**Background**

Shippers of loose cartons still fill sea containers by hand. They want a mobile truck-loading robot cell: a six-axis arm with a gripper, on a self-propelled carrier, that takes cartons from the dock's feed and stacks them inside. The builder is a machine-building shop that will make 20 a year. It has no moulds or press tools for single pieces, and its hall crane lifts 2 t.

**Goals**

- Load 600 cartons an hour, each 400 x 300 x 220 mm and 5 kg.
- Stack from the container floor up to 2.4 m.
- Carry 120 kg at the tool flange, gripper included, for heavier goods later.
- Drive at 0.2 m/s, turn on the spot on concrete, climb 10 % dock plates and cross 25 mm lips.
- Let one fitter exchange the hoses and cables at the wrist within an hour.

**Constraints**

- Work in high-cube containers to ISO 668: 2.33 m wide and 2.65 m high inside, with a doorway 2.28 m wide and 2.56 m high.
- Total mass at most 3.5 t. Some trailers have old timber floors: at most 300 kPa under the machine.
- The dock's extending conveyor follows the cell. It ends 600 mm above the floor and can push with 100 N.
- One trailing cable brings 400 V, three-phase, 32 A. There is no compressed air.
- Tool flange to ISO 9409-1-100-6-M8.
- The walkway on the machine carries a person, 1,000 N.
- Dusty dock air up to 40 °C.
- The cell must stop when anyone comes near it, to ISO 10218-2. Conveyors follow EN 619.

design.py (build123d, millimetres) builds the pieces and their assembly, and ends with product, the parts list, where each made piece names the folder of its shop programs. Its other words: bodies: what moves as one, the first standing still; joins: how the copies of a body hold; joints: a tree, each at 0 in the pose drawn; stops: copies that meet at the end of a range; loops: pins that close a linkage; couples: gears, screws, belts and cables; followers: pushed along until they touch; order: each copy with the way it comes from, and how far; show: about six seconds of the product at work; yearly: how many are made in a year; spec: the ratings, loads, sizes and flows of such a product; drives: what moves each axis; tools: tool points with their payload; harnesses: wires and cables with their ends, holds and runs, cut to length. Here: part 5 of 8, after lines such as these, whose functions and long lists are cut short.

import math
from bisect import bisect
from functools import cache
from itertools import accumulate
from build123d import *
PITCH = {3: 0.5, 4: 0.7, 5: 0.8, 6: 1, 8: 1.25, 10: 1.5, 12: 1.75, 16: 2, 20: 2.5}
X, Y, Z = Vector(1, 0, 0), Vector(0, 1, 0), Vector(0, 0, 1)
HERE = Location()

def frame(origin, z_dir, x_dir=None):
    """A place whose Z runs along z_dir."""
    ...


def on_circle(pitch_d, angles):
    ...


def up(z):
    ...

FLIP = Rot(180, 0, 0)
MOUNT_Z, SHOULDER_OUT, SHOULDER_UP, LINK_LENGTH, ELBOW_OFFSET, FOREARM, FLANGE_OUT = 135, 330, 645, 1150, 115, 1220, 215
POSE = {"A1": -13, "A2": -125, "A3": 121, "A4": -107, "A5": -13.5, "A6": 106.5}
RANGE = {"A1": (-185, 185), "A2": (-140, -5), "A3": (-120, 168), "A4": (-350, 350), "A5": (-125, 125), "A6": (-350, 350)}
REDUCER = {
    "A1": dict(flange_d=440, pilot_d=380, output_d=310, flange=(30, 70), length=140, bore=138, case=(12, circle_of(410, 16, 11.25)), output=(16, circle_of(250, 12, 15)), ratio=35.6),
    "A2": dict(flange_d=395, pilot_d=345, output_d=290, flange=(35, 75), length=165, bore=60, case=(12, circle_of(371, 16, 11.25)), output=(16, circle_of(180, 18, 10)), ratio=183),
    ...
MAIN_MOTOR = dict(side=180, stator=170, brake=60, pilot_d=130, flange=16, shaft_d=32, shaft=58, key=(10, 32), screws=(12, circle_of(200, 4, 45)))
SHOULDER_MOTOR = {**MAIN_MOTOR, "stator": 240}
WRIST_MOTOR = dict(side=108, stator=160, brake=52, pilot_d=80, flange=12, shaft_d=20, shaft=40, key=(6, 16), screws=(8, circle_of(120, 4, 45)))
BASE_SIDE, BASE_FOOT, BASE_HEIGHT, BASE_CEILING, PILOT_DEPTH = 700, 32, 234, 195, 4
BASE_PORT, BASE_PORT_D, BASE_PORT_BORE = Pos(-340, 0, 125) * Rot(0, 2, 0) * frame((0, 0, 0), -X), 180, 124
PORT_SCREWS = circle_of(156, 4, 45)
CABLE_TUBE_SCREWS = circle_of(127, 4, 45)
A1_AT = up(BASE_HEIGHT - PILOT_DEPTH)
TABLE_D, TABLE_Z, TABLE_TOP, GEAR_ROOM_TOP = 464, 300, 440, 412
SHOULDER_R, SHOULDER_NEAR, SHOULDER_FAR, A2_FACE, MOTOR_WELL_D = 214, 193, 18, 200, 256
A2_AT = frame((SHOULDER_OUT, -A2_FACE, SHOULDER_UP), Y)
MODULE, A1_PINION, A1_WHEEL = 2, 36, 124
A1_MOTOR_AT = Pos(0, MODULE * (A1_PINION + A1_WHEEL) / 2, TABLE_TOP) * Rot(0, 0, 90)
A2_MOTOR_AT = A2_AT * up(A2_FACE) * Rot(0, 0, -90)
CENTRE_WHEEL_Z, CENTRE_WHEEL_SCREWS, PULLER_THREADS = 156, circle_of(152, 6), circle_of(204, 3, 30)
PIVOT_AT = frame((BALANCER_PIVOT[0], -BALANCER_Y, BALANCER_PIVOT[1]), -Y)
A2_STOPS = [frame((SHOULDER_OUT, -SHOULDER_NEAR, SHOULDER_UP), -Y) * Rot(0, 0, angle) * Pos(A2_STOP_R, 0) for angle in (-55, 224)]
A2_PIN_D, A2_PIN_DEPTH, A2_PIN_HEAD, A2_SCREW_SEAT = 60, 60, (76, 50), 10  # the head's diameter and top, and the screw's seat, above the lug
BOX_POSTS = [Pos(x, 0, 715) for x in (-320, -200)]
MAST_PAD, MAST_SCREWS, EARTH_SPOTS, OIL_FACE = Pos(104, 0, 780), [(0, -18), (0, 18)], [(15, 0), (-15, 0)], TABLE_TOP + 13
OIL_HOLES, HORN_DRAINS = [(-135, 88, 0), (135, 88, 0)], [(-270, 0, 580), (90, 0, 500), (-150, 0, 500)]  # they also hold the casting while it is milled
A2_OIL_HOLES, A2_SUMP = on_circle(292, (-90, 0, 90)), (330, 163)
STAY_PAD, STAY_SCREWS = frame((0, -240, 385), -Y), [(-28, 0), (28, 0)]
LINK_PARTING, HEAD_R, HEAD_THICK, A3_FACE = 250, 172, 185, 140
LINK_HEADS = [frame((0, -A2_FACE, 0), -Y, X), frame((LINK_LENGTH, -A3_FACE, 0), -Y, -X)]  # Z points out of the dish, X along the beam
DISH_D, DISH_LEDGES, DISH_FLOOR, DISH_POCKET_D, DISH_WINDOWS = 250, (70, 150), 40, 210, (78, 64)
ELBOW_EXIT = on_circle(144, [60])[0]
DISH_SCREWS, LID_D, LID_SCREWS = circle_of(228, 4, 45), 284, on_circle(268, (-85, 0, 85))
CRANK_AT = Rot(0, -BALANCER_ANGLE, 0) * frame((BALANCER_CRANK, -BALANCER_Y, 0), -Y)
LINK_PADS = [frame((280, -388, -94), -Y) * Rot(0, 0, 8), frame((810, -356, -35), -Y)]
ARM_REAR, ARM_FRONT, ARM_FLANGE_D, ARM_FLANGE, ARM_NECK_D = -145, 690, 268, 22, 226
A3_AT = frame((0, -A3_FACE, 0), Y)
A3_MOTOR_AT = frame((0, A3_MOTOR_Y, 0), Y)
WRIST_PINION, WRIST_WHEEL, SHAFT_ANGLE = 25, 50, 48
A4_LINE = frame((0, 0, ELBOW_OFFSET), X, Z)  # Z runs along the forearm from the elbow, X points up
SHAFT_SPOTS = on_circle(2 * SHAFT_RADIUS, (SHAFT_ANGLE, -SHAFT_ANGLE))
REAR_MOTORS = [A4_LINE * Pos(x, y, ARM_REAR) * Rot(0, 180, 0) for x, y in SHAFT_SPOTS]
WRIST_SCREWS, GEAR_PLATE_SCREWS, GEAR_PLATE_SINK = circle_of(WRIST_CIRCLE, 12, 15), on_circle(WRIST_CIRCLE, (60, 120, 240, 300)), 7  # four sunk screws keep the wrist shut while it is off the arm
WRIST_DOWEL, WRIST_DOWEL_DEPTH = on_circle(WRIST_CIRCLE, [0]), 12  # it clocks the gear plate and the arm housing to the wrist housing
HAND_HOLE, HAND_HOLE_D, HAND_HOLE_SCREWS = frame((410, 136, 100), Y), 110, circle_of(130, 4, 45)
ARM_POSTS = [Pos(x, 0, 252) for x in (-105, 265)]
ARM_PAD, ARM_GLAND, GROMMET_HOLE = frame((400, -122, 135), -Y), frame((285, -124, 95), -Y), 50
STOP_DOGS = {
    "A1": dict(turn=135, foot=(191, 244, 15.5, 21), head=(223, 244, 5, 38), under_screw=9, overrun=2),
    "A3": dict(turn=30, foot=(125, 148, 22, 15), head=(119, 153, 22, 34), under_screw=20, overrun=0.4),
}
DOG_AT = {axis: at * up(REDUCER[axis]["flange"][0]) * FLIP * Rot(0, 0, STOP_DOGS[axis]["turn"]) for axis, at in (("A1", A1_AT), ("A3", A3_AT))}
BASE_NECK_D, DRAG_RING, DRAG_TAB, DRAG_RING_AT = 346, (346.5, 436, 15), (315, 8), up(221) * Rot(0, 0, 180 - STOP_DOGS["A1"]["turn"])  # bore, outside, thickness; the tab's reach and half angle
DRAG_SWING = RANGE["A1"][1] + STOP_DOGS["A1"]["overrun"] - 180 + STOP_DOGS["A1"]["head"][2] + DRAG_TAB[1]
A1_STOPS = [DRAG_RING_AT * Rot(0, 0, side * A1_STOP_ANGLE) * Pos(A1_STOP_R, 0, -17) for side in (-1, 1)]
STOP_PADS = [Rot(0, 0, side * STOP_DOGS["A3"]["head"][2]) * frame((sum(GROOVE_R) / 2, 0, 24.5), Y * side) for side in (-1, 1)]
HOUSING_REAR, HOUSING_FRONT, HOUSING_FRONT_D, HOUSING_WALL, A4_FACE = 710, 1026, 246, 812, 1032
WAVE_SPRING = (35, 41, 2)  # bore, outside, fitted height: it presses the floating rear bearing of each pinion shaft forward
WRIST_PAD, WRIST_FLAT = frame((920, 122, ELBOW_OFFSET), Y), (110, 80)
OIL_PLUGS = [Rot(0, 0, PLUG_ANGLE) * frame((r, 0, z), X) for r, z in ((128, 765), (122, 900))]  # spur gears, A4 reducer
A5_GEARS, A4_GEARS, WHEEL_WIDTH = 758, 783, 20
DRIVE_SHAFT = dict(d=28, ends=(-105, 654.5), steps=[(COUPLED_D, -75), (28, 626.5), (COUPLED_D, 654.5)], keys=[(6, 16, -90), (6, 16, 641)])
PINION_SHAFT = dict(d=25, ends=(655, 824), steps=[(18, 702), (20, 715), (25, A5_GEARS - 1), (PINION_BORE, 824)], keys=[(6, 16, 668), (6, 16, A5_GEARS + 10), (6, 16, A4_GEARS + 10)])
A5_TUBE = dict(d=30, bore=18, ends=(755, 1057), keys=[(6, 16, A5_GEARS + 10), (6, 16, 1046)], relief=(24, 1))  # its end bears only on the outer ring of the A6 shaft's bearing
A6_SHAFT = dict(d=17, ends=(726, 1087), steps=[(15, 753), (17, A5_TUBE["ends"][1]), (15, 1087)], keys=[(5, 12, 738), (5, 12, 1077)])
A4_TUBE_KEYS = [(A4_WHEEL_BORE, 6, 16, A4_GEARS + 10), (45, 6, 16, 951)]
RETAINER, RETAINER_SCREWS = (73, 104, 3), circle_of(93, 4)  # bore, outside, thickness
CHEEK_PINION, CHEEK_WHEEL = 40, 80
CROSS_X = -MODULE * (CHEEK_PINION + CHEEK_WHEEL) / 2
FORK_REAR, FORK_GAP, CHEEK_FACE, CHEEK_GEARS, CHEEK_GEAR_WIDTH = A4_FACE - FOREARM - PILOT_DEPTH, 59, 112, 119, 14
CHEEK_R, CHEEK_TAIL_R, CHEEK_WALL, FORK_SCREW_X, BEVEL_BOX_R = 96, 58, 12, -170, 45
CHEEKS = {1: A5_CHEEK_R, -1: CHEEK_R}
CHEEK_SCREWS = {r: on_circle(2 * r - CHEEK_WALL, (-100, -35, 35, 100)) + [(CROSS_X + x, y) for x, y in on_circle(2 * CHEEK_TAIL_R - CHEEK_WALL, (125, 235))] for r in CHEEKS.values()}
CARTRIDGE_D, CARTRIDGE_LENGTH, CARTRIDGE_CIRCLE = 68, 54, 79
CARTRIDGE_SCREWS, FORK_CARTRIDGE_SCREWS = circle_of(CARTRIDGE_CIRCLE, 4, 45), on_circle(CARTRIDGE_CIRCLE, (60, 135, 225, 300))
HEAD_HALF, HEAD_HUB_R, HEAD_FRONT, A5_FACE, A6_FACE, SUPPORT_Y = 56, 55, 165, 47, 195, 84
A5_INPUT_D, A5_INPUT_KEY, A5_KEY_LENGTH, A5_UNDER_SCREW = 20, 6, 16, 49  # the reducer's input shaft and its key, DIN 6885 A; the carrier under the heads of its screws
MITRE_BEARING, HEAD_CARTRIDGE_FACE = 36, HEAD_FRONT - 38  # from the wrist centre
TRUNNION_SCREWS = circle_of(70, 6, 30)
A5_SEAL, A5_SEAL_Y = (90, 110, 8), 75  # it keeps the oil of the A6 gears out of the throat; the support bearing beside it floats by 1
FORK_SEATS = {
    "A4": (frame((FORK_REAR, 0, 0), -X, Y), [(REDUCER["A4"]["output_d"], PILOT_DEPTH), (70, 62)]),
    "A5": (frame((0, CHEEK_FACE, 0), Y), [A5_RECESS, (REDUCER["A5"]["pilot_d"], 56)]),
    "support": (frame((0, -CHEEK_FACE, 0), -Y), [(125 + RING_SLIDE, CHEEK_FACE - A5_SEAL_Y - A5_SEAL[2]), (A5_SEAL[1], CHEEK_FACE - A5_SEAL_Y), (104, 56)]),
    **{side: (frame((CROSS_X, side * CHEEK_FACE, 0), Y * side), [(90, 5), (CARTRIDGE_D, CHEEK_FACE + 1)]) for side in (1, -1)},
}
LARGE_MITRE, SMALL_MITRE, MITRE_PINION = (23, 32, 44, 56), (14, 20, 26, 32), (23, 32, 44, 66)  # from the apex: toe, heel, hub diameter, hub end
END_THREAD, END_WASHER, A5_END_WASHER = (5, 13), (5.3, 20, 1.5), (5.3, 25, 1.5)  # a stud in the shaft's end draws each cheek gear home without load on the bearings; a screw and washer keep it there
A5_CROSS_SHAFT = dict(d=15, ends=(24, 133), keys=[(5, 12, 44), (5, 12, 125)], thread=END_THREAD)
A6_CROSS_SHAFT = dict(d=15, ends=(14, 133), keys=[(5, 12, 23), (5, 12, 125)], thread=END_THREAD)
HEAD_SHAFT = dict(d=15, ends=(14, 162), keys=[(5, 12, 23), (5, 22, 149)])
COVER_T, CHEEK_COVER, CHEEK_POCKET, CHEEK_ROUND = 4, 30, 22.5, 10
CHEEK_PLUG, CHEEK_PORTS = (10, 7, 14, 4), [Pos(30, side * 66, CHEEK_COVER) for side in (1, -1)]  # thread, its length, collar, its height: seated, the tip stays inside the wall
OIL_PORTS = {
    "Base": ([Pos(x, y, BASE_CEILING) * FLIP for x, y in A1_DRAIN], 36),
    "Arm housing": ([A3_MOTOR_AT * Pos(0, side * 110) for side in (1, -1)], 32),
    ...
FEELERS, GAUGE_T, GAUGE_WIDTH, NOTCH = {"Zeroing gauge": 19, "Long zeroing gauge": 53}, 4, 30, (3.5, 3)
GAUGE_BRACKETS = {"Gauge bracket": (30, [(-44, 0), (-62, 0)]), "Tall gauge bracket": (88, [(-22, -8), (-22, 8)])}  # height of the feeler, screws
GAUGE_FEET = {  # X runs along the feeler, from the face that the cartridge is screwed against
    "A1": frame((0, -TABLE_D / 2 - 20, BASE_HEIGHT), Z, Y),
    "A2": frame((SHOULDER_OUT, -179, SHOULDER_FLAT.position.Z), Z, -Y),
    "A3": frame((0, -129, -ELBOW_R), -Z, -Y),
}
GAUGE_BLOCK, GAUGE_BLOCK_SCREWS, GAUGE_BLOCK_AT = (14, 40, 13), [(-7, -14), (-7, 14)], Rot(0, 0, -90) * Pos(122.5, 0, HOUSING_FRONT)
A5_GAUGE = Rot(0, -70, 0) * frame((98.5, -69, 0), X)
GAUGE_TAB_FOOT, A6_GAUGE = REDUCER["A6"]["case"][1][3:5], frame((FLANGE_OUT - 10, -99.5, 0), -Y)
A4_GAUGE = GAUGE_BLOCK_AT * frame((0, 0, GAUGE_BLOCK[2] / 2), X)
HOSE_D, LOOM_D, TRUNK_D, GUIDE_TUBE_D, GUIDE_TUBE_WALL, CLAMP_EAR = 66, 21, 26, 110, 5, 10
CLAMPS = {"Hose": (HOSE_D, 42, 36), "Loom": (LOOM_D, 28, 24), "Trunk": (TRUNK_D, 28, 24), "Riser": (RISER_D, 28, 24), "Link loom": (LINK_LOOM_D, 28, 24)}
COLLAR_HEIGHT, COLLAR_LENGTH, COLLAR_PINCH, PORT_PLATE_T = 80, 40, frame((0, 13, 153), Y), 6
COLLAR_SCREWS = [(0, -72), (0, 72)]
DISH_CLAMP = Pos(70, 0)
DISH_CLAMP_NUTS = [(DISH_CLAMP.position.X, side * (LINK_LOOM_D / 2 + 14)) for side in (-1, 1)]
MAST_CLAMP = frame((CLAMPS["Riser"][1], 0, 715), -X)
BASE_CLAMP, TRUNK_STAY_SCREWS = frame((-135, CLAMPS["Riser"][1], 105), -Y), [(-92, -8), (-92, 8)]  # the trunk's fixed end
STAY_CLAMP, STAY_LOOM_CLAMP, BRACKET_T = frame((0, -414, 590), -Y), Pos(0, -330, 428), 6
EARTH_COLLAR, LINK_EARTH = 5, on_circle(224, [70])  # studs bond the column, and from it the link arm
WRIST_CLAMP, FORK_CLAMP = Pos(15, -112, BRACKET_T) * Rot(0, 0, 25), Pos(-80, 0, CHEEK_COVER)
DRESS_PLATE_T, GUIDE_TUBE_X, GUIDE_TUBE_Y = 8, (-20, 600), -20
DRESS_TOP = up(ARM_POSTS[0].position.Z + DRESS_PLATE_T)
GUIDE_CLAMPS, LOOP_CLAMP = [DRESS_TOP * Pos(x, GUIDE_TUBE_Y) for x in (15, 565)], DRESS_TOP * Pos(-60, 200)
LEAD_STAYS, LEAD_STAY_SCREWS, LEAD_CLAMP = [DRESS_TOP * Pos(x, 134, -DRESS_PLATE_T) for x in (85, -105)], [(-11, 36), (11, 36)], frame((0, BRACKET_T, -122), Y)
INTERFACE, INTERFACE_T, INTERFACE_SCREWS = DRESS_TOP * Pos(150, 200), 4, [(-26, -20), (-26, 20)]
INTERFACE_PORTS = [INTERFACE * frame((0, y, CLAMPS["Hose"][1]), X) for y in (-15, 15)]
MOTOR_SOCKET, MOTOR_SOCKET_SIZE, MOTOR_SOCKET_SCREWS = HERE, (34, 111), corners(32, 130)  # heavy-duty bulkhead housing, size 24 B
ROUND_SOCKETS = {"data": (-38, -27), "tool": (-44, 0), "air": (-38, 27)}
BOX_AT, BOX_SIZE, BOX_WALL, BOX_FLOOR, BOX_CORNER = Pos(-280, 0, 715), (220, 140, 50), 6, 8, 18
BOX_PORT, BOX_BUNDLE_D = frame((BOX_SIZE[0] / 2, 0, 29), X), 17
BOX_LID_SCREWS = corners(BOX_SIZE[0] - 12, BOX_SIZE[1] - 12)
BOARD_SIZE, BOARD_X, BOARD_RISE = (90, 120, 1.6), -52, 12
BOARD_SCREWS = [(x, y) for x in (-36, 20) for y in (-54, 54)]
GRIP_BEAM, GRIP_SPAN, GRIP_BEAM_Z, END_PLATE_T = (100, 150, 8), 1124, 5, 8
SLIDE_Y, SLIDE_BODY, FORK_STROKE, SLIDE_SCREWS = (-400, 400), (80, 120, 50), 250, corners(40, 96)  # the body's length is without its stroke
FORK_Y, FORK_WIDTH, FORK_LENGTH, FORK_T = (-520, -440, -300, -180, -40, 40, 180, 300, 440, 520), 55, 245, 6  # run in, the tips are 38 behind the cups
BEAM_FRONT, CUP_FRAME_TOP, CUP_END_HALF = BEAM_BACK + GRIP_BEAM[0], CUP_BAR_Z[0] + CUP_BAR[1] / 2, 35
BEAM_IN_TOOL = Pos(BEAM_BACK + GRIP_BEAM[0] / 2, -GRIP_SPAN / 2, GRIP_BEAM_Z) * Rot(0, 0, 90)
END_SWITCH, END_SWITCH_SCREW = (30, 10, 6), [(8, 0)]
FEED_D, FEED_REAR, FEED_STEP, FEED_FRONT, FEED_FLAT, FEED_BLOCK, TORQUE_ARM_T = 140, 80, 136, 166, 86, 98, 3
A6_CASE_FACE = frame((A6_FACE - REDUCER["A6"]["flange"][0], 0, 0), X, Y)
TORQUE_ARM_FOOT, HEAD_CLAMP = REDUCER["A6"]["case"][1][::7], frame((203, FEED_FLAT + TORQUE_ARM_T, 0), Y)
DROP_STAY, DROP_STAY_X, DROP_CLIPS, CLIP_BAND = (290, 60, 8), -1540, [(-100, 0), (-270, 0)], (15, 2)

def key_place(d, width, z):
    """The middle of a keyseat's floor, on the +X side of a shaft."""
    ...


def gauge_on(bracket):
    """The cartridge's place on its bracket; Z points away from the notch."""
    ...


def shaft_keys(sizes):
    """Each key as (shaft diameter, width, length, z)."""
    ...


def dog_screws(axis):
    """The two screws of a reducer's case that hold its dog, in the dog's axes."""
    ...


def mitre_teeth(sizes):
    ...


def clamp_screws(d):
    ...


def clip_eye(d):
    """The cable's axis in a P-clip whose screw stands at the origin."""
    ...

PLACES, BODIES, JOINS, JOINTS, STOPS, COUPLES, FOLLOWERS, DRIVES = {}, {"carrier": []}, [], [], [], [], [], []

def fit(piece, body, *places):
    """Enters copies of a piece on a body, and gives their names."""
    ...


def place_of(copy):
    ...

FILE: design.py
def point(at, x=0, y=0, z=0):
    return [round(v, 6) for v in (at * Pos(x, y, z)).position]


def way(at, direction=Z):
    return [round(v, 10) for v in (at * Pos(direction)).position - at.position]


def put(copies, side=Z, travel=200):
    """A step of assembly; side is where the copies come from, in the first one's own axes."""
    return {"put": copies, "from": way(place_of(copies[0]), side), "travel": travel}


def group(name, steps, direction, travel):
    return [{"group": name, "steps": steps}, {"put": ["@" + name], "from": list(direction), "travel": travel}]


def screws(m, length, body, at, spots=((0, 0),), kind="Screw"):
    """The step that drives screws whose heads bear on the face at; all go in with thread locker, those of the reducers are class 12.9."""
    return put(fit(f"{kind} M{m}x{length}", body, *[at * Pos(x, y) for x, y in spots]), Z, length + 2)


def singly(step, travel, *onward):
    """One step for each copy, with a longer way in; onward are further moves, as functions of its place."""
    return [{"put": [copy], "path": [[travel * v for v in step["from"]], *[list(move(place_of(copy))) for move in onward]]} for copy in step["put"]]


def join(how, firsts, seconds):
    JOINS.extend([a, b, how] for a in firsts for b in seconds)
    return firsts


def hinge(name, on, moves, at, limits=None, drawn=0):
    JOINTS.append({"name": name, "type": "hinge", "on": on, "moves": moves, "at": point(at), "axis": way(at), **({"range": [v - drawn for v in limits]} if limits else {})})


def geared(follows, drive, ratio, follower, driver, unit=False):
    COUPLES.append({"follows": follows, "drive": drive, "ratio": ratio, "between": [follower[0], driver[0]], **({"unit": True} if unit else {})})


def mesh_turn(at, mate, sizes):
    """The least turn about its Z that brings a mitre gear into mesh with its mate."""
    pitch = 360 / mitre_teeth(sizes)
    toward = [way(a.inverse() * b) for a, b in ((at, mate), (mate, at))]
    return sum(math.degrees(math.atan2(y, x)) for x, y, _ in toward) % pitch - pitch / 2


def body_of(copies):
    return next(body for body, members in BODIES.items() if copies[0] in members)


def bearing(size, at, on_shaft, in_housing, floats=False):
    """Both rings of a ball bearing, each pressed to its seat; the outer ring of one that floats slides in its bore."""
    return [*join("press", fit(f"Bearing {size} inner", body_of(on_shaft), at), on_shaft), *join("press", fit(f"Bearing {size} outer", body_of(in_housing), at), [] if floats else in_housing)]


def key(on_shaft, d, width, length, z):
    """The step that presses a key into its seat."""
    return put(join("press", fit(f"Key {width}x{length}", body_of(on_shaft), place_of(on_shaft[0]) * key_place(d, width, z)), on_shaft), Z, 5)


def clinch(m, sheet, at, t, spots):
    """The step that presses nuts into the back of a sheet, t thick, whose front is at."""
    return put(join("press", fit(f"Clinch nut M{m}", body_of(sheet), *[at * Pos(x, y, -t) * FLIP for x, y in spots]), sheet), Z, 3)


def spacers(bore, length, body, at):
    return fit(f"Spacer {bore}x{length}", body, at)


def threads(at, spots, m, depth, male=False, pitch=None):
    """The threads of a bought unit under its face at."""
    return [{"male": male, "d": m, "pitch": pitch or PITCH[m], "from": point(at, x, y), "to": point(at, x, y, -depth)} for x, y in spots]


def made(folder, material, finish, **more):
    return {"folder": folder, "material": material, "finish": finish, **more}


def bought(name, finish, grams, material="steel", **more):
    return {"bought": name, "finish": finish, "material": material, "grams": grams, **more}


ORANGE, BLACK, GREY, BLUE = "#f0641e paint", "#17181a paint", "#3c414b paint", "#2f4f96 paint"
IRON, CAST_ALU, ALU, SHEET_ALU = "ductile iron", "aluminium A356", "aluminium 6061-T6", "aluminium 5052-H32"
STEEL, SHEET, STAINLESS = "mild steel S235", "steel DC01", "stainless steel 304"
ALLOY, GEAR_STEEL, SHAFTING = "alloy steel 42CrMo4", "case-hardening steel 16MnCr5", "hardened shaft steel"


# The arm

BASE_AT = up(MOUNT_Z)
COLUMN_AT = BASE_AT * Rot(0, 0, POSE["A1"])
LINK_AT = COLUMN_AT * Pos(SHOULDER_OUT, 0, SHOULDER_UP) * Rot(0, POSE["A2"], 0)
ARM_AT = LINK_AT * Pos(LINK_LENGTH, 0, 0) * Rot(0, POSE["A3"], 0)
LINE_AT = ARM_AT * A4_LINE
FORK_AT = ARM_AT * Pos(FOREARM, 0, ELBOW_OFFSET) * Rot(POSE["A4"], 0, 0)
HEAD_AT = FORK_AT * Rot(0, POSE["A5"], 0)
TOOL_AT = HEAD_AT * Pos(FLANGE_OUT, 0, 0) * Rot(POSE["A6"], 0, 0)
FLANGE_AT = TOOL_AT * frame((0, 0, 0), X)
A6_CASE_AT = HEAD_AT * A6_CASE_FACE
ACROSS = frame((0, 0, 0), Y)
CHAIN = ["carrier", "column", "link arm", "arm", "fork", "head", "tool"]

for k, (axis, at) in enumerate(zip(POSE, (BASE_AT * A1_AT, COLUMN_AT * A2_AT, ARM_AT * A3_AT, LINE_AT * up(A4_FACE), FORK_AT * ACROSS, FLANGE_AT))):
    hinge(axis, CHAIN[k], CHAIN[k + 1], at, RANGE[axis], POSE[axis])
MOTORS = {}


def servo(axis, kind, motor, body, at, turn=HERE):
    """A motor with its brake and resolver; the rotor turns on a hinge of its own."""
    rotor = fit(f"{kind} rotor", f"{axis} rotor", at * turn)
    stator = fit(f"{kind} stator", body, at)
    brake = fit(f"{kind} brake", body, at * up(motor["stator"]))
    resolver = fit(f"{kind} resolver", body, at * up(motor["stator"] + motor["brake"]))
    hinge(f"{axis} rotor", body, f"{axis} rotor", at)
    MOTORS[axis] = dict(rotor=rotor, stator=stator, brake=brake, sizes=motor, all=stator + rotor + brake + resolver)
    return MOTORS[axis]


def motor_screws(axis, length):
    motor, stator = MOTORS[axis]["sizes"], MOTORS[axis]["stator"]
    return screws(motor["screws"][0], length, body_of(stator), place_of(stator[0]) * up(motor["flange"]), motor["screws"][1])


def case_screws(axis, length, case):
    """All but the two that hold a dog."""
    m, spots = REDUCER[axis]["case"]
    if axis in STOP_DOGS:
        middle = on_circle(2 * math.hypot(*spots[0]), [STOP_DOGS[axis]["turn"]])[0]
        spots = [spot for spot in spots if math.dist(spot, middle) > math.dist(*spots[:2])]
    return screws(m, length, body_of(case), place_of(case[0]) * up(REDUCER[axis]["flange"][0]) * FLIP, spots)


def screws_of_dog(axis, length, dog):
    return screws(REDUCER[axis]["case"][0], length, body_of(dog), place_of(dog[0]) * up(STOP_DOGS[axis]["under_screw"]), dog_screws(axis))


def gauge(body, at, piece="Zeroing gauge"):
    return put(fit(piece, body, at), Z, FEELERS[piece] + 2)


def gauge_bracket(piece, body, at):
    return [put(fit(piece, body, at), Z, 40), screws(5, 12, body, at * up(GAUGE_T), GAUGE_BRACKETS[piece][1]), gauge(body, at * gauge_on(piece))]


def balancer_pin(body, at):
    """The steps before and after an eye of the counterbalancer, or a buffer, goes on its pin."""
    return put(fit("Balancer pin", body, at), Z, 40), [put(fit("Pin cap", body, at * up(45)), Z, 20), screws(16, 100, body, at * up(53))]


def buffer_stop(body, at):
    pin, cap = balancer_pin(body, at)
    return [pin, put(fit("Stop buffer", body, at * up(5)), Z, 50), *cap]


def a2_stop(at):
    """The buffer goes onto its pin at the bench."""
    pin, buffer = fit("A2 stop pin", "column", at), fit("A2 buffer", "column", at)
    return [*group(pin[0], [put(pin), put(buffer, -Z, 110)], way(at), 80), screws(16, 100, "column", at * up(A2_SCREW_SEAT))]


def lower_arm():
    """Base, column, link arm and counterbalancer."""
    column, link = fit("Column", "column", COLUMN_AT), fit("Link arm", "link arm", LINK_AT)
    a1_case, a1_carrier = fit("A1 reducer case", "column", COLUMN_AT * A1_AT), fit("A1 reducer carrier", "carrier", BASE_AT * A1_AT)
    centre_at = COLUMN_AT * A1_AT * Rot(0, 0, 90 + 180 / A1_WHEEL)
    a1_input, wheel = fit("A1 reducer input", "A1 centre", centre_at), fit("A1 centre wheel", "A1 centre", centre_at * up(CENTRE_WHEEL_Z))
    hinge("A1 centre", "column", "A1 centre", centre_at)
    m1 = servo("A1", "Main motor", MAIN_MOTOR, "column", COLUMN_AT * A1_MOTOR_AT)
    pinion = join("press", fit("A1 pinion", "A1 rotor", COLUMN_AT * A1_MOTOR_AT * up(1 - MAIN_MOTOR["shaft"])), m1["rotor"])
    geared("A1 centre", "A1", -REDUCER["A1"]["ratio"], a1_input, a1_carrier, True)
    geared("A1 rotor", "A1 centre", -A1_WHEEL / A1_PINION, pinion, wheel)
    a2_case, a2_carrier = fit("A2 reducer case", "column", COLUMN_AT * A2_AT), fit("A2 reducer carrier", "link arm", LINK_AT * LINK_HEADS[0] * FLIP)
    m2 = servo("A2", "Shoulder motor", SHOULDER_MOTOR, "column", COLUMN_AT * A2_MOTOR_AT)
    a2_input = join("press", fit("A2 reducer input", "A2 rotor", COLUMN_AT * A2_MOTOR_AT * up(-A2_FACE)), m2["rotor"])
    geared("A2 rotor", "A2", REDUCER["A2"]["ratio"], a2_input, a2_carrier, True)

    pivot, crank = COLUMN_AT * PIVOT_AT * up(25), LINK_AT * CRANK_AT * up(25)
    pull = (crank.position - pivot.position).normalized()
    balancer = fit("Balancer barrel", "balancer", frame(pivot.position, way(pivot), pull)) + fit("Balancer rod", "balancer rod", frame(crank.position, way(pivot), pull))
    hinge("balancer swing", "column", "balancer", pivot)
    JOINTS.append({"name": "balancer stroke", "type": "slide", "on": "balancer", "moves": "balancer rod", "at": point(crank), "axis": list(pull)})
    (rear_pin, rear_cap), (front_pin, front_cap) = balancer_pin("column", COLUMN_AT * PIVOT_AT), balancer_pin("link arm", LINK_AT * CRANK_AT)
    ceiling = BASE_AT * up(BASE_CEILING)
    dog, ring = fit("A1 stop dog", "column", COLUMN_AT * DOG_AT["A1"]), fit("Drag ring", "drag ring", BASE_AT * DRAG_RING_AT)
    hinge("drag ring", "carrier", "drag ring", BASE_AT * DRAG_RING_AT, (-DRAG_SWING, DRAG_SWING))
    a1_stops = [step for at in A1_STOPS for step in buffer_stop("carrier", BASE_AT * at)]
    STOPS.extend({"joint": "drag ring", "at": side * DRAG_SWING, "between": [ring[0], f"Stop buffer-{k}"]} for k, side in enumerate((-1, 1), 1))
    FOLLOWERS.append({"joint": "drag ring", "between": ring + dog, "pushed": True})
    return [
        put(column), *gauge_bracket("Gauge bracket", "column", COLUMN_AT * GAUGE_FEET["A2"]),
        put(join("press", fit("A1 shaft seal", "column", COLUMN_AT * up(GEAR_ROOM_TOP)), column), -Z),
        *group("A1 gear", [put(a1_case + a1_carrier + a1_input), put(wheel), screws(8, 20, "A1 centre", centre_at * up(CENTRE_WHEEL_Z + 11), CENTRE_WHEEL_SCREWS)], -Z, 200),
        case_screws("A1", 60, a1_case), put(dog, Z, 40), screws_of_dog("A1", 70, dog),
        *group("Base", [put(fit("Base", "carrier", BASE_AT)), put(ring, Z, 60), *a1_stops, *gauge_bracket("Tall gauge bracket", "carrier", BASE_AT * GAUGE_FEET["A1"])], -Z, 200),
        screws(16, 65, "carrier", ceiling * FLIP, REDUCER["A1"]["output"][1]),
        put(fit("Cable tube", "carrier", ceiling), -Z, 450),
        screws(6, 20, "carrier", ceiling * up(-8) * FLIP, CABLE_TUBE_SCREWS),
        put(a2_case + a2_carrier, -Z), case_screws("A2", 60, a2_case),
        *group("A2 motor", [put(m2["all"]), put(a2_input, -Z, 60)], way(COLUMN_AT, Y), 250), motor_screws("A2", 35),
        *group("A1 motor", [put(m1["all"]), put(pinion, -Z, 60)], Z, 450), motor_screws("A1", 30),
        put(link, -Y), screws(16, 70, "link arm", LINK_AT * LINK_HEADS[0] * up(DISH_FLOOR), REDUCER["A2"]["output"][1]),
        *[step for at in A2_STOPS for step in a2_stop(COLUMN_AT * at)], rear_pin, front_pin, put(balancer), *rear_cap, *front_cap,
    ]


def bevel_spindle(name, holder, seats, at, spindle, sizes, mitre, hubs):
    """A short shaft in two bearings, with a mitre gear on its inner end: the steps, the shaft and the gear. Spacers reach to both hubs, take the thrust and set the mesh."""
    axle = fit(spindle, name, at)
    gear = join("press", fit(mitre, name, at), axle)
    inner, outer = (bearing(6002, at * up(z), axle, holder) for z in seats)
    sleeves = [put(spacers(15, z1 - z0, name, at * up(z0)), side, 70) for z0, z1, side in ((hubs[0], seats[0], -Z), (seats[1] + 9, hubs[1], Z))]
    return [put(holder), put(inner, -Z, 30), put(outer, Z, 30), put(axle), *sleeves, *[key(axle, *k) for k in shaft_keys(sizes)], put(gear, -Z, 50)], axle, gear


def cheek_gear(gear, washer="End washer"):
    """The steps that put a gear on its shaft and secure it."""
    body, face = body_of(gear), place_of(gear[0]) * up(CHEEK_GEAR_WIDTH)
    return [put(gear, Z, 40), put(fit(washer, body, face), Z, 10), screws(END_THREAD[0], 12, body, face * up(END_WASHER[2]), kind="Button screw")]


def wrist():
    """The in-line wrist with its long shafts, as one exchange unit."""
    housing, plate = fit("Wrist housing", "arm", LINE_AT), fit("Gear plate", "arm", LINE_AT * up(ARM_FRONT))
    fork, head = fit("Wrist fork", "fork", FORK_AT), fit("Wrist head", "head", HEAD_AT)
    pinion_steps, rear_steps, long_steps, wheels, tubes = [], [], [], {}, {}
    apex, crosses = up(FOREARM + CROSS_X) * FLIP, {side: FORK_AT * frame((CROSS_X, 0, 0), Y * side) for side in (1, -1)}
    for axis, motor_at, (x, y), side, z in zip(("A4", "A5"), REAR_MOTORS, SHAFT_SPOTS, (1, -1), (A4_GEARS, A5_GEARS)):
        servo(axis, "Wrist motor", WRIST_MOTOR, "arm", ARM_AT * motor_at)
        shaft_at = LINE_AT * Pos(x, y) * Rot(0, 0, 180)
        tube_at = LINE_AT * Rot(0, 0, side * SHAFT_ANGLE * (1 + WRIST_PINION / WRIST_WHEEL) + 180 / WRIST_WHEEL)
        if axis == "A5":
            tube_at = min((tube_at * Rot(0, 0, 360 * k / WRIST_WHEEL) for k in range(WRIST_WHEEL // 2)), key=lambda at: abs(mesh_turn(at * apex, crosses[1], LARGE_MITRE)))
        drive, long = (fit(piece, f"{axis} rotor", shaft_at) for piece in ("Pinion shaft", "Drive shaft"))
        pinion = join("press", fit("Wrist pinion", f"{axis} rotor", shaft_at * up(z - 1)), drive)
        tubes[axis] = fit(f"{axis} tube", f"{axis} tube", tube_at)
        wheels[axis] = join("press", fit(f"{axis} wheel", f"{axis} tube", tube_at * up(z)), tubes[axis])
        hinge(f"{axis} tube", "arm", f"{axis} tube", LINE_AT * up(HOUSING_WALL))
        geared(f"{axis} rotor", f"{axis} tube", WRIST_WHEEL / WRIST_PINION, pinion, wheels[axis])
        sleeve = lambda z0, z1: [put(spacers(20, z1 - z0, f"{axis} rotor", shaft_at * up(z0)), Z, 90)] if z1 > z0 else []
        pinion_steps += group(f"{axis} pinion shaft", [put(drive), *sleeve(A5_GEARS - 1, z - 1), key(drive, 20, 6, 16, z + 10), put(pinion, Z, 90), *sleeve(z + WHEEL_WIDTH + 1, HOUSING_WALL),
                                                       put(bearing(6004, shaft_at * up(HOUSING_WALL), drive, housing), Z, 30),
                                                       put(bearing(6004, shaft_at * up(ARM_FRONT + 13), drive, plate, floats=True), -Z, 80)], way(LINE_AT, -Z), 150)
        muff = join("press", fit("Pinion coupling", f"{axis} rotor", shaft_at * up(DRIVE_SHAFT["ends"][1])), long)
        long_steps += group(f"{axis} drive shaft", [put(long), *[key(long, *k) for k in shaft_keys(DRIVE_SHAFT)], put(muff, Z, 50)], way(LINE_AT, -Z), 300)
        rear_steps += [put(join("press", fit("Drive shaft seal", "arm", shaft_at * up(ARM_FRONT - 4)), plate), -Z, 80), key(drive, *shaft_keys(PINION_SHAFT)[0])]
    a4_at = LINE_AT * up(A4_FACE) * FLIP
    a4_case, a4_carrier = fit("A4 reducer case", "arm", a4_at), fit("A4 reducer carrier", "fork", FORK_AT * FORK_SEATS["A4"][0] * up(-PILOT_DEPTH))
    a4_input = fit("A4 reducer input", "A4 tube", place_of(tubes["A4"][0]) * up(A4_FACE) * FLIP)
    geared("A4 tube", "A4", -REDUCER["A4"]["ratio"], a4_input, a4_carrier, True)

    motor_at = LINE_AT * Rot(0, 0, 225)
    turn = mesh_turn(motor_at * apex, crosses[-1], SMALL_MITRE)
    core_at = motor_at * Rot(0, 0, -turn)
    m6 = servo("A6", "Wrist motor", WRIST_MOTOR, "arm", motor_at * up(ARM_FRONT - 5) * FLIP, Rot(0, 0, turn))
    core = fit("A6 shaft", "A6 rotor", core_at)
    coupling = join("press", fit("A6 coupling", "A6 rotor", core_at * up(ARM_FRONT - 5 + WRIST_MOTOR["shaft"])), m6["rotor"])
    a5_mitre = join("press", fit("Large mitre pinion", "A5 tube", place_of(tubes["A5"][0]) * apex), tubes["A5"])
    a6_mitre = join("press", fit("Small mitre gear", "A6 rotor", core_at * apex), core)
    # The A6 shaft's bearing is shut in between the A5 tube and its gear's lip; the shaft's shoulder, a spacer and its own gear hold the inner ring
    seat_z, apex_z = A5_TUBE["ends"][1], FOREARM + round(CROSS_X)
    core_bearing = bearing(6902, LINE_AT * up(seat_z), core, a5_mitre)

    cross_steps, cross_gears, pinions = [], {}, {}
    for axis, side, sizes, mitre, cone in (("A5", 1, A5_CROSS_SHAFT, "Large mitre wheel", LARGE_MITRE), ("A6", -1, A6_CROSS_SHAFT, "Small mitre gear", SMALL_MITRE)):
        at = crosses[side]
        steps, axle, cross_gears[axis] = bevel_spindle(f"{axis} cross", fit("Bearing cartridge", "fork", at * up(CHEEK_FACE)), (CHEEK_FACE - CARTRIDGE_LENGTH, CHEEK_FACE - 9),
                                                       at, f"{axis} cross shaft", sizes, mitre, (cone[3], CHEEK_GEARS))
        pinions[axis] = join("press", fit("Cheek pinion", f"{axis} cross", at * up(CHEEK_GEARS)), axle)
        hinge(f"{axis} cross", "fork", f"{axis} cross", at * up(CHEEK_FACE))
        cross_steps += [*group(f"{axis} cross shaft", steps, way(at), 150), screws(5, 16, "fork", at * up(CHEEK_FACE), FORK_CARTRIDGE_SCREWS)]
    a5_at, idler_at = (FORK_AT * frame((0, 0, 0), Y * side) * Rot(0, 0, 180 / CHEEK_WHEEL) for side in (1, -1))
    a5_case, a5_carrier = fit("A5 reducer case", "fork", FORK_AT * ACROSS * up(A5_FACE)), fit("A5 reducer carrier", "head", HEAD_AT * ACROSS * up(A5_FACE))
    a5_input = fit("A5 reducer input", "A5 input", a5_at * up(A5_FACE))
    a5_wheel = join("press", fit("A5 cheek wheel", "A5 input", a5_at * up(CHEEK_GEARS)), a5_input)
    hinge("A5 input", "fork", "A5 input", a5_at * up(CHEEK_FACE))
    geared("A5 input", "A5", -REDUCER["A5"]["ratio"], a5_input, a5_carrier, True)
    geared("A5 cross", "A5 input", -CHEEK_WHEEL / CHEEK_PINION, pinions["A5"], a5_wheel)
    geared("A5 tube", "A5 cross", 1, a5_mitre, cross_gears["A5"])

    trunnion_at = HEAD_AT * frame((0, 0, 0), -Y)
    trunnion = fit("Trunnion", "head", trunnion_at)
    idler_steps, idler, idler_mitre = bevel_spindle("A6 idler", trunnion, (MITRE_BEARING, 102), idler_at, "A6 cross shaft", A6_CROSS_SHAFT, "Small mitre gear", (SMALL_MITRE[3], CHEEK_GEARS))
    # The support bearing goes onto the bare trunnion at the bench, warmed to 80 C so that it passes the seal's land; its outer ring then slides into the fork
    idler_steps.insert(1, put(bearing(61918, trunnion_at * up(SUPPORT_Y), trunnion, fork, floats=True), -Z, 70))
    a6_wheel = join("press", fit("Cheek wheel", "A6 idler", idler_at * up(CHEEK_GEARS)), idler)
    hinge("A6 idler", "fork", "A6 idler", idler_at * up(SUPPORT_Y))
    nose_at, nose = HEAD_AT * frame((0, 0, 0), X), HEAD_CARTRIDGE_FACE
    input_face = A6_FACE - REDUCER["A6"]["length"]
    spindle_at = nose_at * Rot(0, 0, mesh_turn(nose_at, idler_at, SMALL_MITRE))
    nose_steps, _, nose_mitre = bevel_spindle("A6 input", fit("Head cartridge", "head", nose_at * up(nose)), (MITRE_BEARING, nose - 9),
                                              spindle_at, "Head shaft", HEAD_SHAFT, "Small mitre gear", (SMALL_MITRE[3], input_face))
    hinge("A6 input", "head", "A6 input", nose_at * up(nose))
    a6_at = nose_at * up(A6_FACE) * FLIP
    a6_case, a6_input = fit("A6 reducer case", "head", a6_at), fit("A6 reducer input", "A6 input", spindle_at * up(A6_FACE) * FLIP)
    a6_carrier, flange = fit("A6 reducer carrier", "tool", FLANGE_AT * up(A6_FACE - FLANGE_OUT) * FLIP), fit("Tool flange", "tool", FLANGE_AT)
    geared("A6 input", "A6", -REDUCER["A6"]["ratio"], a6_input, a6_carrier, True)
    geared("A6 idler", "A6 input", -1, idler_mitre, nose_mitre)
    geared("A6 cross", "A6 idler", -CHEEK_WHEEL / CHEEK_PINION, pinions["A6"], a6_wheel)
    geared("A6 rotor", "A6 cross", -1, a6_mitre, cross_gears["A6"])
    covers = [FORK_AT * frame((0, side * CHEEK_FACE, 0), Y * side) for side in (1, -1)]
    back, stay, wall = way(LINE_AT, -Z), fit("Torque arm", "head", HEAD_AT), LINE_AT * up(HOUSING_WALL) * FLIP
    return [
        put(housing), put(a4_case + a4_carrier + a4_input, -Z), case_screws("A4", 35, a4_case),
        put(bearing(6906, LINE_AT * up(A4_FACE - 9), tubes["A5"], a4_carrier), Z, 30),
        *group("A4 tube", [put(tubes["A4"]), put(bearing(6010, LINE_AT * up(HOUSING_WALL), tubes["A4"], housing)), *[key(tubes["A4"], *k) for k in A4_TUBE_KEYS],
                           put(join("press", fit("Needle bearing", "A4 tube", LINE_AT * up(A4_GEARS)), tubes["A4"]), -Z, 30)], back, 280),
        put(fit("Bearing retainer", "arm", wall), Z, 120), {**screws(4, 12, "arm", wall * up(RETAINER[2]), RETAINER_SCREWS), "travel": 120}, *pinion_steps, put(wheels["A4"], -Z, 160),
        *group("A5 tube", [put(tubes["A5"]), key(tubes["A5"], *shaft_keys(A5_TUBE)[0]), put(wheels["A5"], -Z, 40)], back, 420),
        put(spacers(30, apex_z - MITRE_PINION[3] - A4_FACE, "A5 tube", LINE_AT * up(A4_FACE)), Z, 50), key(tubes["A5"], *shaft_keys(A5_TUBE)[1]),
        *group("A5 mitre pinion", [put(a5_mitre), put(core_bearing, -Z, 40)], way(LINE_AT), 50),
        *group("A6 shaft", [put(core), key(core, *shaft_keys(A6_SHAFT)[0])], back, 450),
        put(spacers(15, apex_z - SMALL_MITRE[3] - seat_z - 7, "A6 rotor", LINE_AT * up(seat_z + 7)), Z, 40),
        *singly(key(core, *shaft_keys(A6_SHAFT)[1]), 3.5, lambda at: way(LINE_AT, Z * 60)), put(a6_mitre, -Z, 40),
        put(join("press", fit("Dowel 8x40", "arm", LINE_AT * Pos(*WRIST_DOWEL[0], HOUSING_REAR + WRIST_DOWEL_DEPTH) * FLIP), housing), Z, 20),
        *group("Gear plate", [put(plate), put(fit("Wave washer", "arm", *[LINE_AT * Pos(x, y, ARM_FRONT + 13 - WAVE_SPRING[2]) for x, y in SHAFT_SPOTS]), Z, 20)], back, 80),
        screws(6, 25, "arm", LINE_AT * up(ARM_FRONT + GEAR_PLATE_SINK) * FLIP, GEAR_PLATE_SCREWS), *rear_steps,
        *group("A6 motor", [put(m6["all"]), put(coupling, Z, 50)], back, 120), motor_screws("A6", 25), *long_steps,
        put(fit("Gauge block", "arm", LINE_AT * GAUGE_BLOCK_AT), Z, 40), screws(4, 16, "arm", LINE_AT * GAUGE_BLOCK_AT * up(GAUGE_BLOCK[2] - 5), GAUGE_BLOCK_SCREWS),
        put(fork, X), screws(10, 35, "fork", FORK_AT * frame((FORK_SCREW_X, 0, 0), X, Y), REDUCER["A4"]["output"][1]),
        put(head, X), *group("A6 input", nose_steps, way(nose_at), 180), screws(5, 16, "head", nose_at * up(nose), CARTRIDGE_SCREWS),
        *cross_steps, put(a5_case + a5_carrier + a5_input, Z, 100),
        screws(8, 30, "fork", place_of(a5_case[0]) * up(REDUCER["A5"]["flange"][1]), REDUCER["A5"]["case"][1]),
        screws(10, 65, "head", place_of(a5_carrier[0]) * up(A5_UNDER_SCREW), REDUCER["A5"]["output"][1]),
        *cheek_gear(pinions["A5"]), *cheek_gear(pinions["A6"]), *cheek_gear(a5_wheel, "A5 end washer"),
        put(join("press", fit("A5 shaft seal", "fork", trunnion_at * up(A5_SEAL_Y)), fork), Z, 70),
        *group("Trunnion", idler_steps, way(idler_at), 150), screws(8, 60, "head", trunnion_at * up(102), TRUNNION_SCREWS), *cheek_gear(a6_wheel),
        *[step for piece, at, r in zip(("Lower cheek cover", "Cheek cover"), covers, CHEEKS.values()) for step in (put(fit(piece, "fork", at), Z, 40), screws(5, 25, "fork", at * up(16), CHEEK_SCREWS[r]))],
        put(a6_case + a6_carrier + a6_input, -Z, 60), *group("Torque arm", [put(stay), clinch(6, stay, HEAD_AT * HEAD_CLAMP, TORQUE_ARM_T, clamp_screws(LOOM_D))], way(HEAD_AT, X), 30),
        put(fit("Gauge tab", "head", HEAD_AT), X, 30),
        *[screws(6, 30, "head", A6_CASE_AT * up(TORQUE_ARM_T * (spot in TORQUE_ARM_FOOT) + GAUGE_T * (spot in GAUGE_TAB_FOOT)), [spot]) for spot in REDUCER["A6"]["case"][1]],
        put(flange, Z, 30), screws(8, 25, "tool", FLANGE_AT * up(-9), REDUCER["A6"]["output"][1]),
        *[put(fit("Oil plug", "arm", LINE_AT * at), Z, 30) for at in OIL_PLUGS],
        gauge("arm", LINE_AT * A4_GAUGE), gauge("fork", FORK_AT * A5_GAUGE, "Long zeroing gauge"), gauge("head", HEAD_AT * A6_GAUGE),
    ]


def upper_arm():
    """Arm housing with its reducer, motors and wrist, hung on the link arm."""
    arm = fit("Arm housing", "arm", ARM_AT)
    a3_case, a3_carrier = fit("A3 reducer case", "arm", ARM_AT * A3_AT), fit("A3 reducer carrier", "link arm", LINK_AT * LINK_HEADS[1] * FLIP)
    m3 = servo("A3", "Main motor", MAIN_MOTOR, "arm", ARM_AT * A3_MOTOR_AT)
    a3_input = join("press", fit("A3 reducer input", "A3 rotor", ARM_AT * A3_AT), m3["rotor"])
    geared("A3 rotor", "A3", -REDUCER["A3"]["ratio"], a3_input, a3_carrier, True)
    dog = fit("A3 stop dog", "arm", ARM_AT * DOG_AT["A3"])
    pads = [put(join("glue", fit("Stop pad", "arm", ARM_AT * DOG_AT["A3"] * at), dog), Z, 10) for at in STOP_PADS]
    steps = [
        *group("Arm housing", [put(arm), put(a3_case + a3_carrier, -Z), case_screws("A3", 45, a3_case), put(dog, Z, 40), screws_of_dog("A3", 65, dog), *pads,
                               *gauge_bracket("Gauge bracket", "arm", ARM_AT * GAUGE_FEET["A3"])], way(ARM_AT, Y), 200),
        screws(16, 70, "link arm", LINK_AT * LINK_HEADS[1] * up(DISH_FLOOR), REDUCER["A3"]["output"][1]),
        *group("A3 motor", [put(m3["all"]), put(a3_input, -Z, 60)], way(ARM_AT, Y), 280), motor_screws("A3", 35),
        *group("Wrist", wrist(), way(LINE_AT), 850),
        *[{"put": fit("Screw M10x60", "arm", LINE_AT * Pos(x, y, ARM_FRONT - ARM_FLANGE) * FLIP), "path": [way(LINE_AT, Z * -62), way(LINE_AT, (x, y, 0))]} for x, y in WRIST_SCREWS],
    ]
    for axis, at in zip(("A4", "A5"), REAR_MOTORS):
        coupling = join("press", fit("Shaft coupling", f"{axis} rotor", ARM_AT * at * up(-WRIST_MOTOR["shaft"]) * FLIP), MOTORS[axis]["rotor"])
        steps += [*group(f"{axis} motor", [put(MOTORS[axis]["all"]), put(coupling, Z, 50)], way(LINE_AT, -Z), 100), motor_screws(axis, 25)]
    shoulder, elbow = (LINK_AT * head * up(ledge) for head, ledge in zip(LINK_HEADS, DISH_LEDGES))
    plate = fit("Shoulder cover", "link arm", shoulder)
    steps += [*group("Shoulder cover", [put(plate), clinch(6, plate, shoulder * up(COVER_T), COVER_T, DISH_CLAMP_NUTS)], way(shoulder), 200), put(fit("Elbow cover", "link arm", elbow))]
    return steps + [screws(6, 16, "link arm", at * up(COVER_T), DISH_SCREWS) for at in (shoulder, elbow)]


ARM_STEPS = lower_arm() + upper_arm()
# Rated and peak torque after the gearing, and speed: motors of 28, 45 and 12 N m, 80 to 85% efficiency, capped by each reducer's rating
# At full reach the counterbalancer takes 3900 N m off A2. The A6 motor turns with A4 as well as with A5, and the couples leave both out
for axis, rated, peak, speed, coupled in (("A1", 2900, 7800, 120, None), ("A2", 7000, 17500, 115, None), ("A3", 3700, 9300, 120, None), ("A4", 890, 1780, 190, None), ("A5", 900, 2000, 180, "A4"), ("A6", 340, 800, 260, "A5")):
    DRIVES.append({"joint": axis, "by": MOTORS[axis]["stator"] + MOTORS[axis]["rotor"], "rated": rated, "peak": peak, "speed": speed, "brake": True, **({"with": coupled} if coupled else {})})
LOOPS = [{"between": ["balancer rod", "link arm"], "at": point(LINK_AT * CRANK_AT, z=25), "axis": way(LINK_AT, Y)}]


# Cable holders, covers and the resolver box on the arm

PORT_AT, HOLDS = BASE_AT * BASE_PORT * up(PORT_PLATE_T), {}


def sleeves(copy, length, spots):
    """The step that presses steel sleeves into a plastic piece."""
    return put(join("press", fit(f"Clamp sleeve {length}", body_of([copy]), *[place_of(copy) * Pos(*spot) for spot in spots]), [copy]), Z, length + 2)


def clamp(name, kind, body, at, length):
    """The steps that set a clamp's saddle and cap; it becomes a hold of the wiring."""
    d, high, _ = CLAMPS[kind]
    saddle = fit(f"{kind} saddle", body, at)
    HOLDS[name] = {"by": saddle[0], "at": point(at, z=high), "along": way(at, X)}
    return [put(saddle, Z, 20), sleeves(saddle[0], high + CLAMP_EAR, clamp_screws(d)), put(fit(f"{kind} cap", body, at), Z, d), screws(6, length, body, at * up(high + CLAMP_EAR), clamp_screws(d))]

def p_clip(name, piece, body, at, d):
    """The steps that screw a P-clip on; it becomes a hold of the wiring."""
    clip = fit(piece, body, at)
    HOLDS[name] = {"by": clip[0], "at": point(at * clip_eye(d)), "along": way(at, X)}
    return [put(clip, Z, 30), screws(6, 10, body, at * up(CLIP_BAND[1]))]


def cover(piece, body, at, m, length, spots):
    return [put(fit(piece, body, at), Z, 30), screws(m, length, body, at * up(COVER_T), spots)]


def grommet(at, copy, piece="Grommet"):
    return put(join("press", fit(piece, body_of([copy]), at), [copy]), Z, 20)


def bulkhead(kind, body, at, t):
    """The steps that put a bulkhead through a wall, t thick, and lock it from behind."""
    return [put(fit(f"{kind} bulkhead", body, at), Z, 25), put(fit(f"{kind} bulkhead nut", body, at * up(-t)), -Z, 20)]


def lead_stay(name, at):
    return [put(fit("Lead stay", "arm", at), Y, 200), screws(6, 16, "arm", at * up(DRESS_PLATE_T), LEAD_STAY_SCREWS), *clamp(name, "Loom", "arm", at * LEAD_CLAMP, 45)]


def oil_plugs():
    flush = [put(fit("Fill plug", body_of([f"{piece}-1"]), place_of(f"{piece}-1") * at), Z, 12) for piece, (mouths, _) in OIL_PORTS.items() for at in mouths]
    return flush + [put(fit("Collar plug", "fork", *[place_of(copy) * at for at in CHEEK_PORTS]), Z, 12) for copy in ("Cheek cover-1", "Lower cheek cover-1")]


def arm_dress():
    box_at = COLUMN_AT * BOX_AT
    board_at = box_at * Pos(BOARD_X, 0, BOX_FLOOR + BOARD_RISE)
    sockets = [step for kind, spot in zip(("Signal", "Signal", "Air"), ROUND_SOCKETS.values()) for step in bulkhead(kind, "carrier", PORT_AT * Pos(*spot), PORT_PLATE_T)]
    *foot, foot_screws = clamp("foot", "Riser", "carrier", BASE_AT * BASE_CLAMP, 45)
    collars = fit("Guide tube collar", "arm", *[ARM_AT * at for at in GUIDE_CLAMPS])
    pinches = [ARM_AT * at * COLLAR_PINCH for at in GUIDE_CLAMPS]
    tube = fit("Hose guide tube", "arm", ARM_AT * DRESS_TOP * frame((GUIDE_TUBE_X[0], GUIDE_TUBE_Y, COLLAR_HEIGHT), X))
    join("clamp", tube, collars)
    mouths = [ARM_AT * DRESS_TOP * frame((x, GUIDE_TUBE_Y, COLLAR_HEIGHT), X * side) for x, side in zip(GUIDE_TUBE_X, (-1, 1))]
    bushes = join("press", fit("Hose grommet", "arm", mouths[0]) + fit("Hose protector", "arm", mouths[1] * Rot(0, 0, -118)), tube)
    HOLDS.update({name: {"by": bush, "at": point(at, z=-2), "along": way(at)} for name, bush, at in zip(("guide rear", "guide front"), bushes, mouths)})
    return [
        put(fit("Fill plug", "column", *[COLUMN_AT * Pos(x, y, OIL_FACE) for x, y, _ in OIL_HOLES]), Z, 20),
        put(fit("Fill plug", "column", *[COLUMN_AT * A2_AT * Pos(x, y, A2_FACE + SHOULDER_FAR) for x, y in A2_OIL_HOLES]), Z, 20), *oil_plugs(),
        put(fit("Trunk stay", "carrier", BASE_AT), -Z), screws(6, 16, "carrier", BASE_AT * up(BASE_CEILING - BRACKET_T) * FLIP, TRUNK_STAY_SCREWS), *foot, *singly(foot_screws, 62, lambda at: Z * -200),
        *group("Connector plate", [put(fit("Connector plate", "carrier", PORT_AT)), *sockets], way(PORT_AT), 30), screws(6, 16, "carrier", PORT_AT, PORT_SCREWS),
        *cover("Motor socket", "carrier", PORT_AT * MOTOR_SOCKET, 4, 8, MOTOR_SOCKET_SCREWS),
        put(fit("Mast bracket", "column", COLUMN_AT), Z, 20), screws(8, 20, "column", COLUMN_AT * MAST_PAD * up(BRACKET_T), MAST_SCREWS), *clamp("mast", "Riser", "column", COLUMN_AT * MAST_CLAMP, 45),
        put(fit("Earth stud", "column", *[COLUMN_AT * MAST_PAD * Pos(x, y, BRACKET_T) for x, y in EARTH_SPOTS]), Z, 30),
        put(fit("Earth stud", "link arm", place_of("Shoulder cover-1") * Pos(*LINK_EARTH[0], COVER_T) * Rot(0, 0, -140)), Z, 30),
        put(fit("Hose stay", "column", COLUMN_AT), -Y, 30), screws(8, 20, "column", COLUMN_AT * STAY_PAD * up(BRACKET_T), STAY_SCREWS), *clamp("stay", "Hose", "column", COLUMN_AT * STAY_CLAMP, 60),
        *clamp("stay loom", "Link loom", "column", COLUMN_AT * STAY_LOOM_CLAMP, 45),
        put(fit("Resolver box", "column", box_at), Z, 30), *[{**screws(8, 20, "column", COLUMN_AT * post * up(BOX_FLOOR)), "travel": 80} for post in BOX_POSTS],
        put(fit("Board spacer", "column", *[board_at * Pos(x, y, -BOARD_RISE) for x, y in BOARD_SCREWS]), Z, 50), put(fit("Resolver board", "column", board_at), Z, 50),
        {**screws(3, 20, "column", board_at * up(BOARD_SIZE[2]), BOARD_SCREWS), "travel": 80},
        *singly(put(fit("Box gland", "column", box_at * BOX_PORT)), 14, lambda at: Z * 200),
        *clamp("shoulder", "Link loom", "link arm", place_of("Shoulder cover-1") * DISH_CLAMP * up(COVER_T), 50), grommet(place_of("Elbow cover-1") * Pos(*ELBOW_EXIT, COVER_T), "Elbow cover-1"),
        *[step for name, at in zip(("low link", "high link"), LINK_PADS) for step in clamp(name, "Hose", "link arm", LINK_AT * at, 60)],
        *clamp("arm side", "Hose", "arm", ARM_AT * ARM_PAD, 65), grommet(ARM_AT * ARM_GLAND, "Arm housing-1"),
        put(fit("Wrist stay", "arm", ARM_AT * WRIST_PAD), Z, 30), screws(8, 16, "arm", ARM_AT * WRIST_PAD * up(BRACKET_T), STAY_SCREWS), *clamp("wrist", "Hose", "arm", ARM_AT * WRIST_PAD * WRIST_CLAMP, 60),
        *clamp("fork", "Loom", "fork", place_of("Lower cheek cover-1") * FORK_CLAMP, 45),
        put(fit("Dress plate", "arm", ARM_AT)), *[screws(12, 25, "arm", ARM_AT * post * up(DRESS_PLATE_T)) for post in ARM_POSTS],
        *[step for name, at in zip(("flank", "rear"), LEAD_STAYS) for step in lead_stay(name, ARM_AT * at)],
        put(collars, Z, 30), *[sleeves(collar, CLAMP_EAR, COLLAR_SCREWS) for collar in collars],
        *[screws(6, 20, "arm", ARM_AT * at * up(CLAMP_EAR), COLLAR_SCREWS) for at in GUIDE_CLAMPS], put(tube, Z, 700), *[put([bush], Z, 20) for bush in bushes],
        put(fit("Nut M8", "arm", *[at * up(-2 * COLLAR_PINCH.position.Y) * FLIP for at in pinches]), Z, 20), *[screws(8, 35, "arm", at) for at in pinches],
        *clamp("loop", "Hose", "arm", ARM_AT * LOOP_CLAMP, 60),
        put(fit("Interface bracket", "arm", ARM_AT * INTERFACE), Z, 30), screws(6, 12, "arm", ARM_AT * INTERFACE * up(INTERFACE_T), INTERFACE_SCREWS),
        *[step for kind, at in zip(("Signal", "Air"), INTERFACE_PORTS) for step in bulkhead(kind, "arm", ARM_AT * at, INTERFACE_T)],
    ]


def arm_lids():
    return [*cover("Shoulder lid", "link arm", LINK_AT * LINK_HEADS[0] * up(HEAD_THICK), 6, 12, LID_SCREWS),
            *cover("Hand hole cover", "arm", ARM_AT * HAND_HOLE, 5, 12, HAND_HOLE_SCREWS), grommet(ARM_AT * HAND_HOLE * up(COVER_T), "Hand hole cover-1", "Hand hole grommet"),
            *[s for step in cover("Resolver box lid", "column", COLUMN_AT * BOX_AT * up(BOX_SIZE[2]), 4, 12, BOX_LID_SCREWS) for s in singly(step, 25, lambda at: X * -300)]]


# The gripper

FEED_THROUGH = "rotary feed-through, bore 95: slip ring 4 x 2 A and one air way 10 bar"
GRIP_BEAM_AT = TOOL_AT * BEAM_IN_TOOL
SLIDES_AT = TOOL_AT * Pos(BEAM_FRONT, 0, GRIP_BEAM_Z - GRIP_BEAM[1] / 2)
COMB_AT = SLIDES_AT * Pos(FORK_STROKE + 12, 0, -SLIDE_BODY[2] - 1 - FORK_T)


def end_switches(cylinder, places):
    seats = [place_of(cylinder) * at for at in places]
    return [step for at in seats for step in (put(fit("Cylinder switch", "tool", at), Z, 15), screws(3, 12, "tool", at * up(END_SWITCH[2]), END_SWITCH_SCREW))]
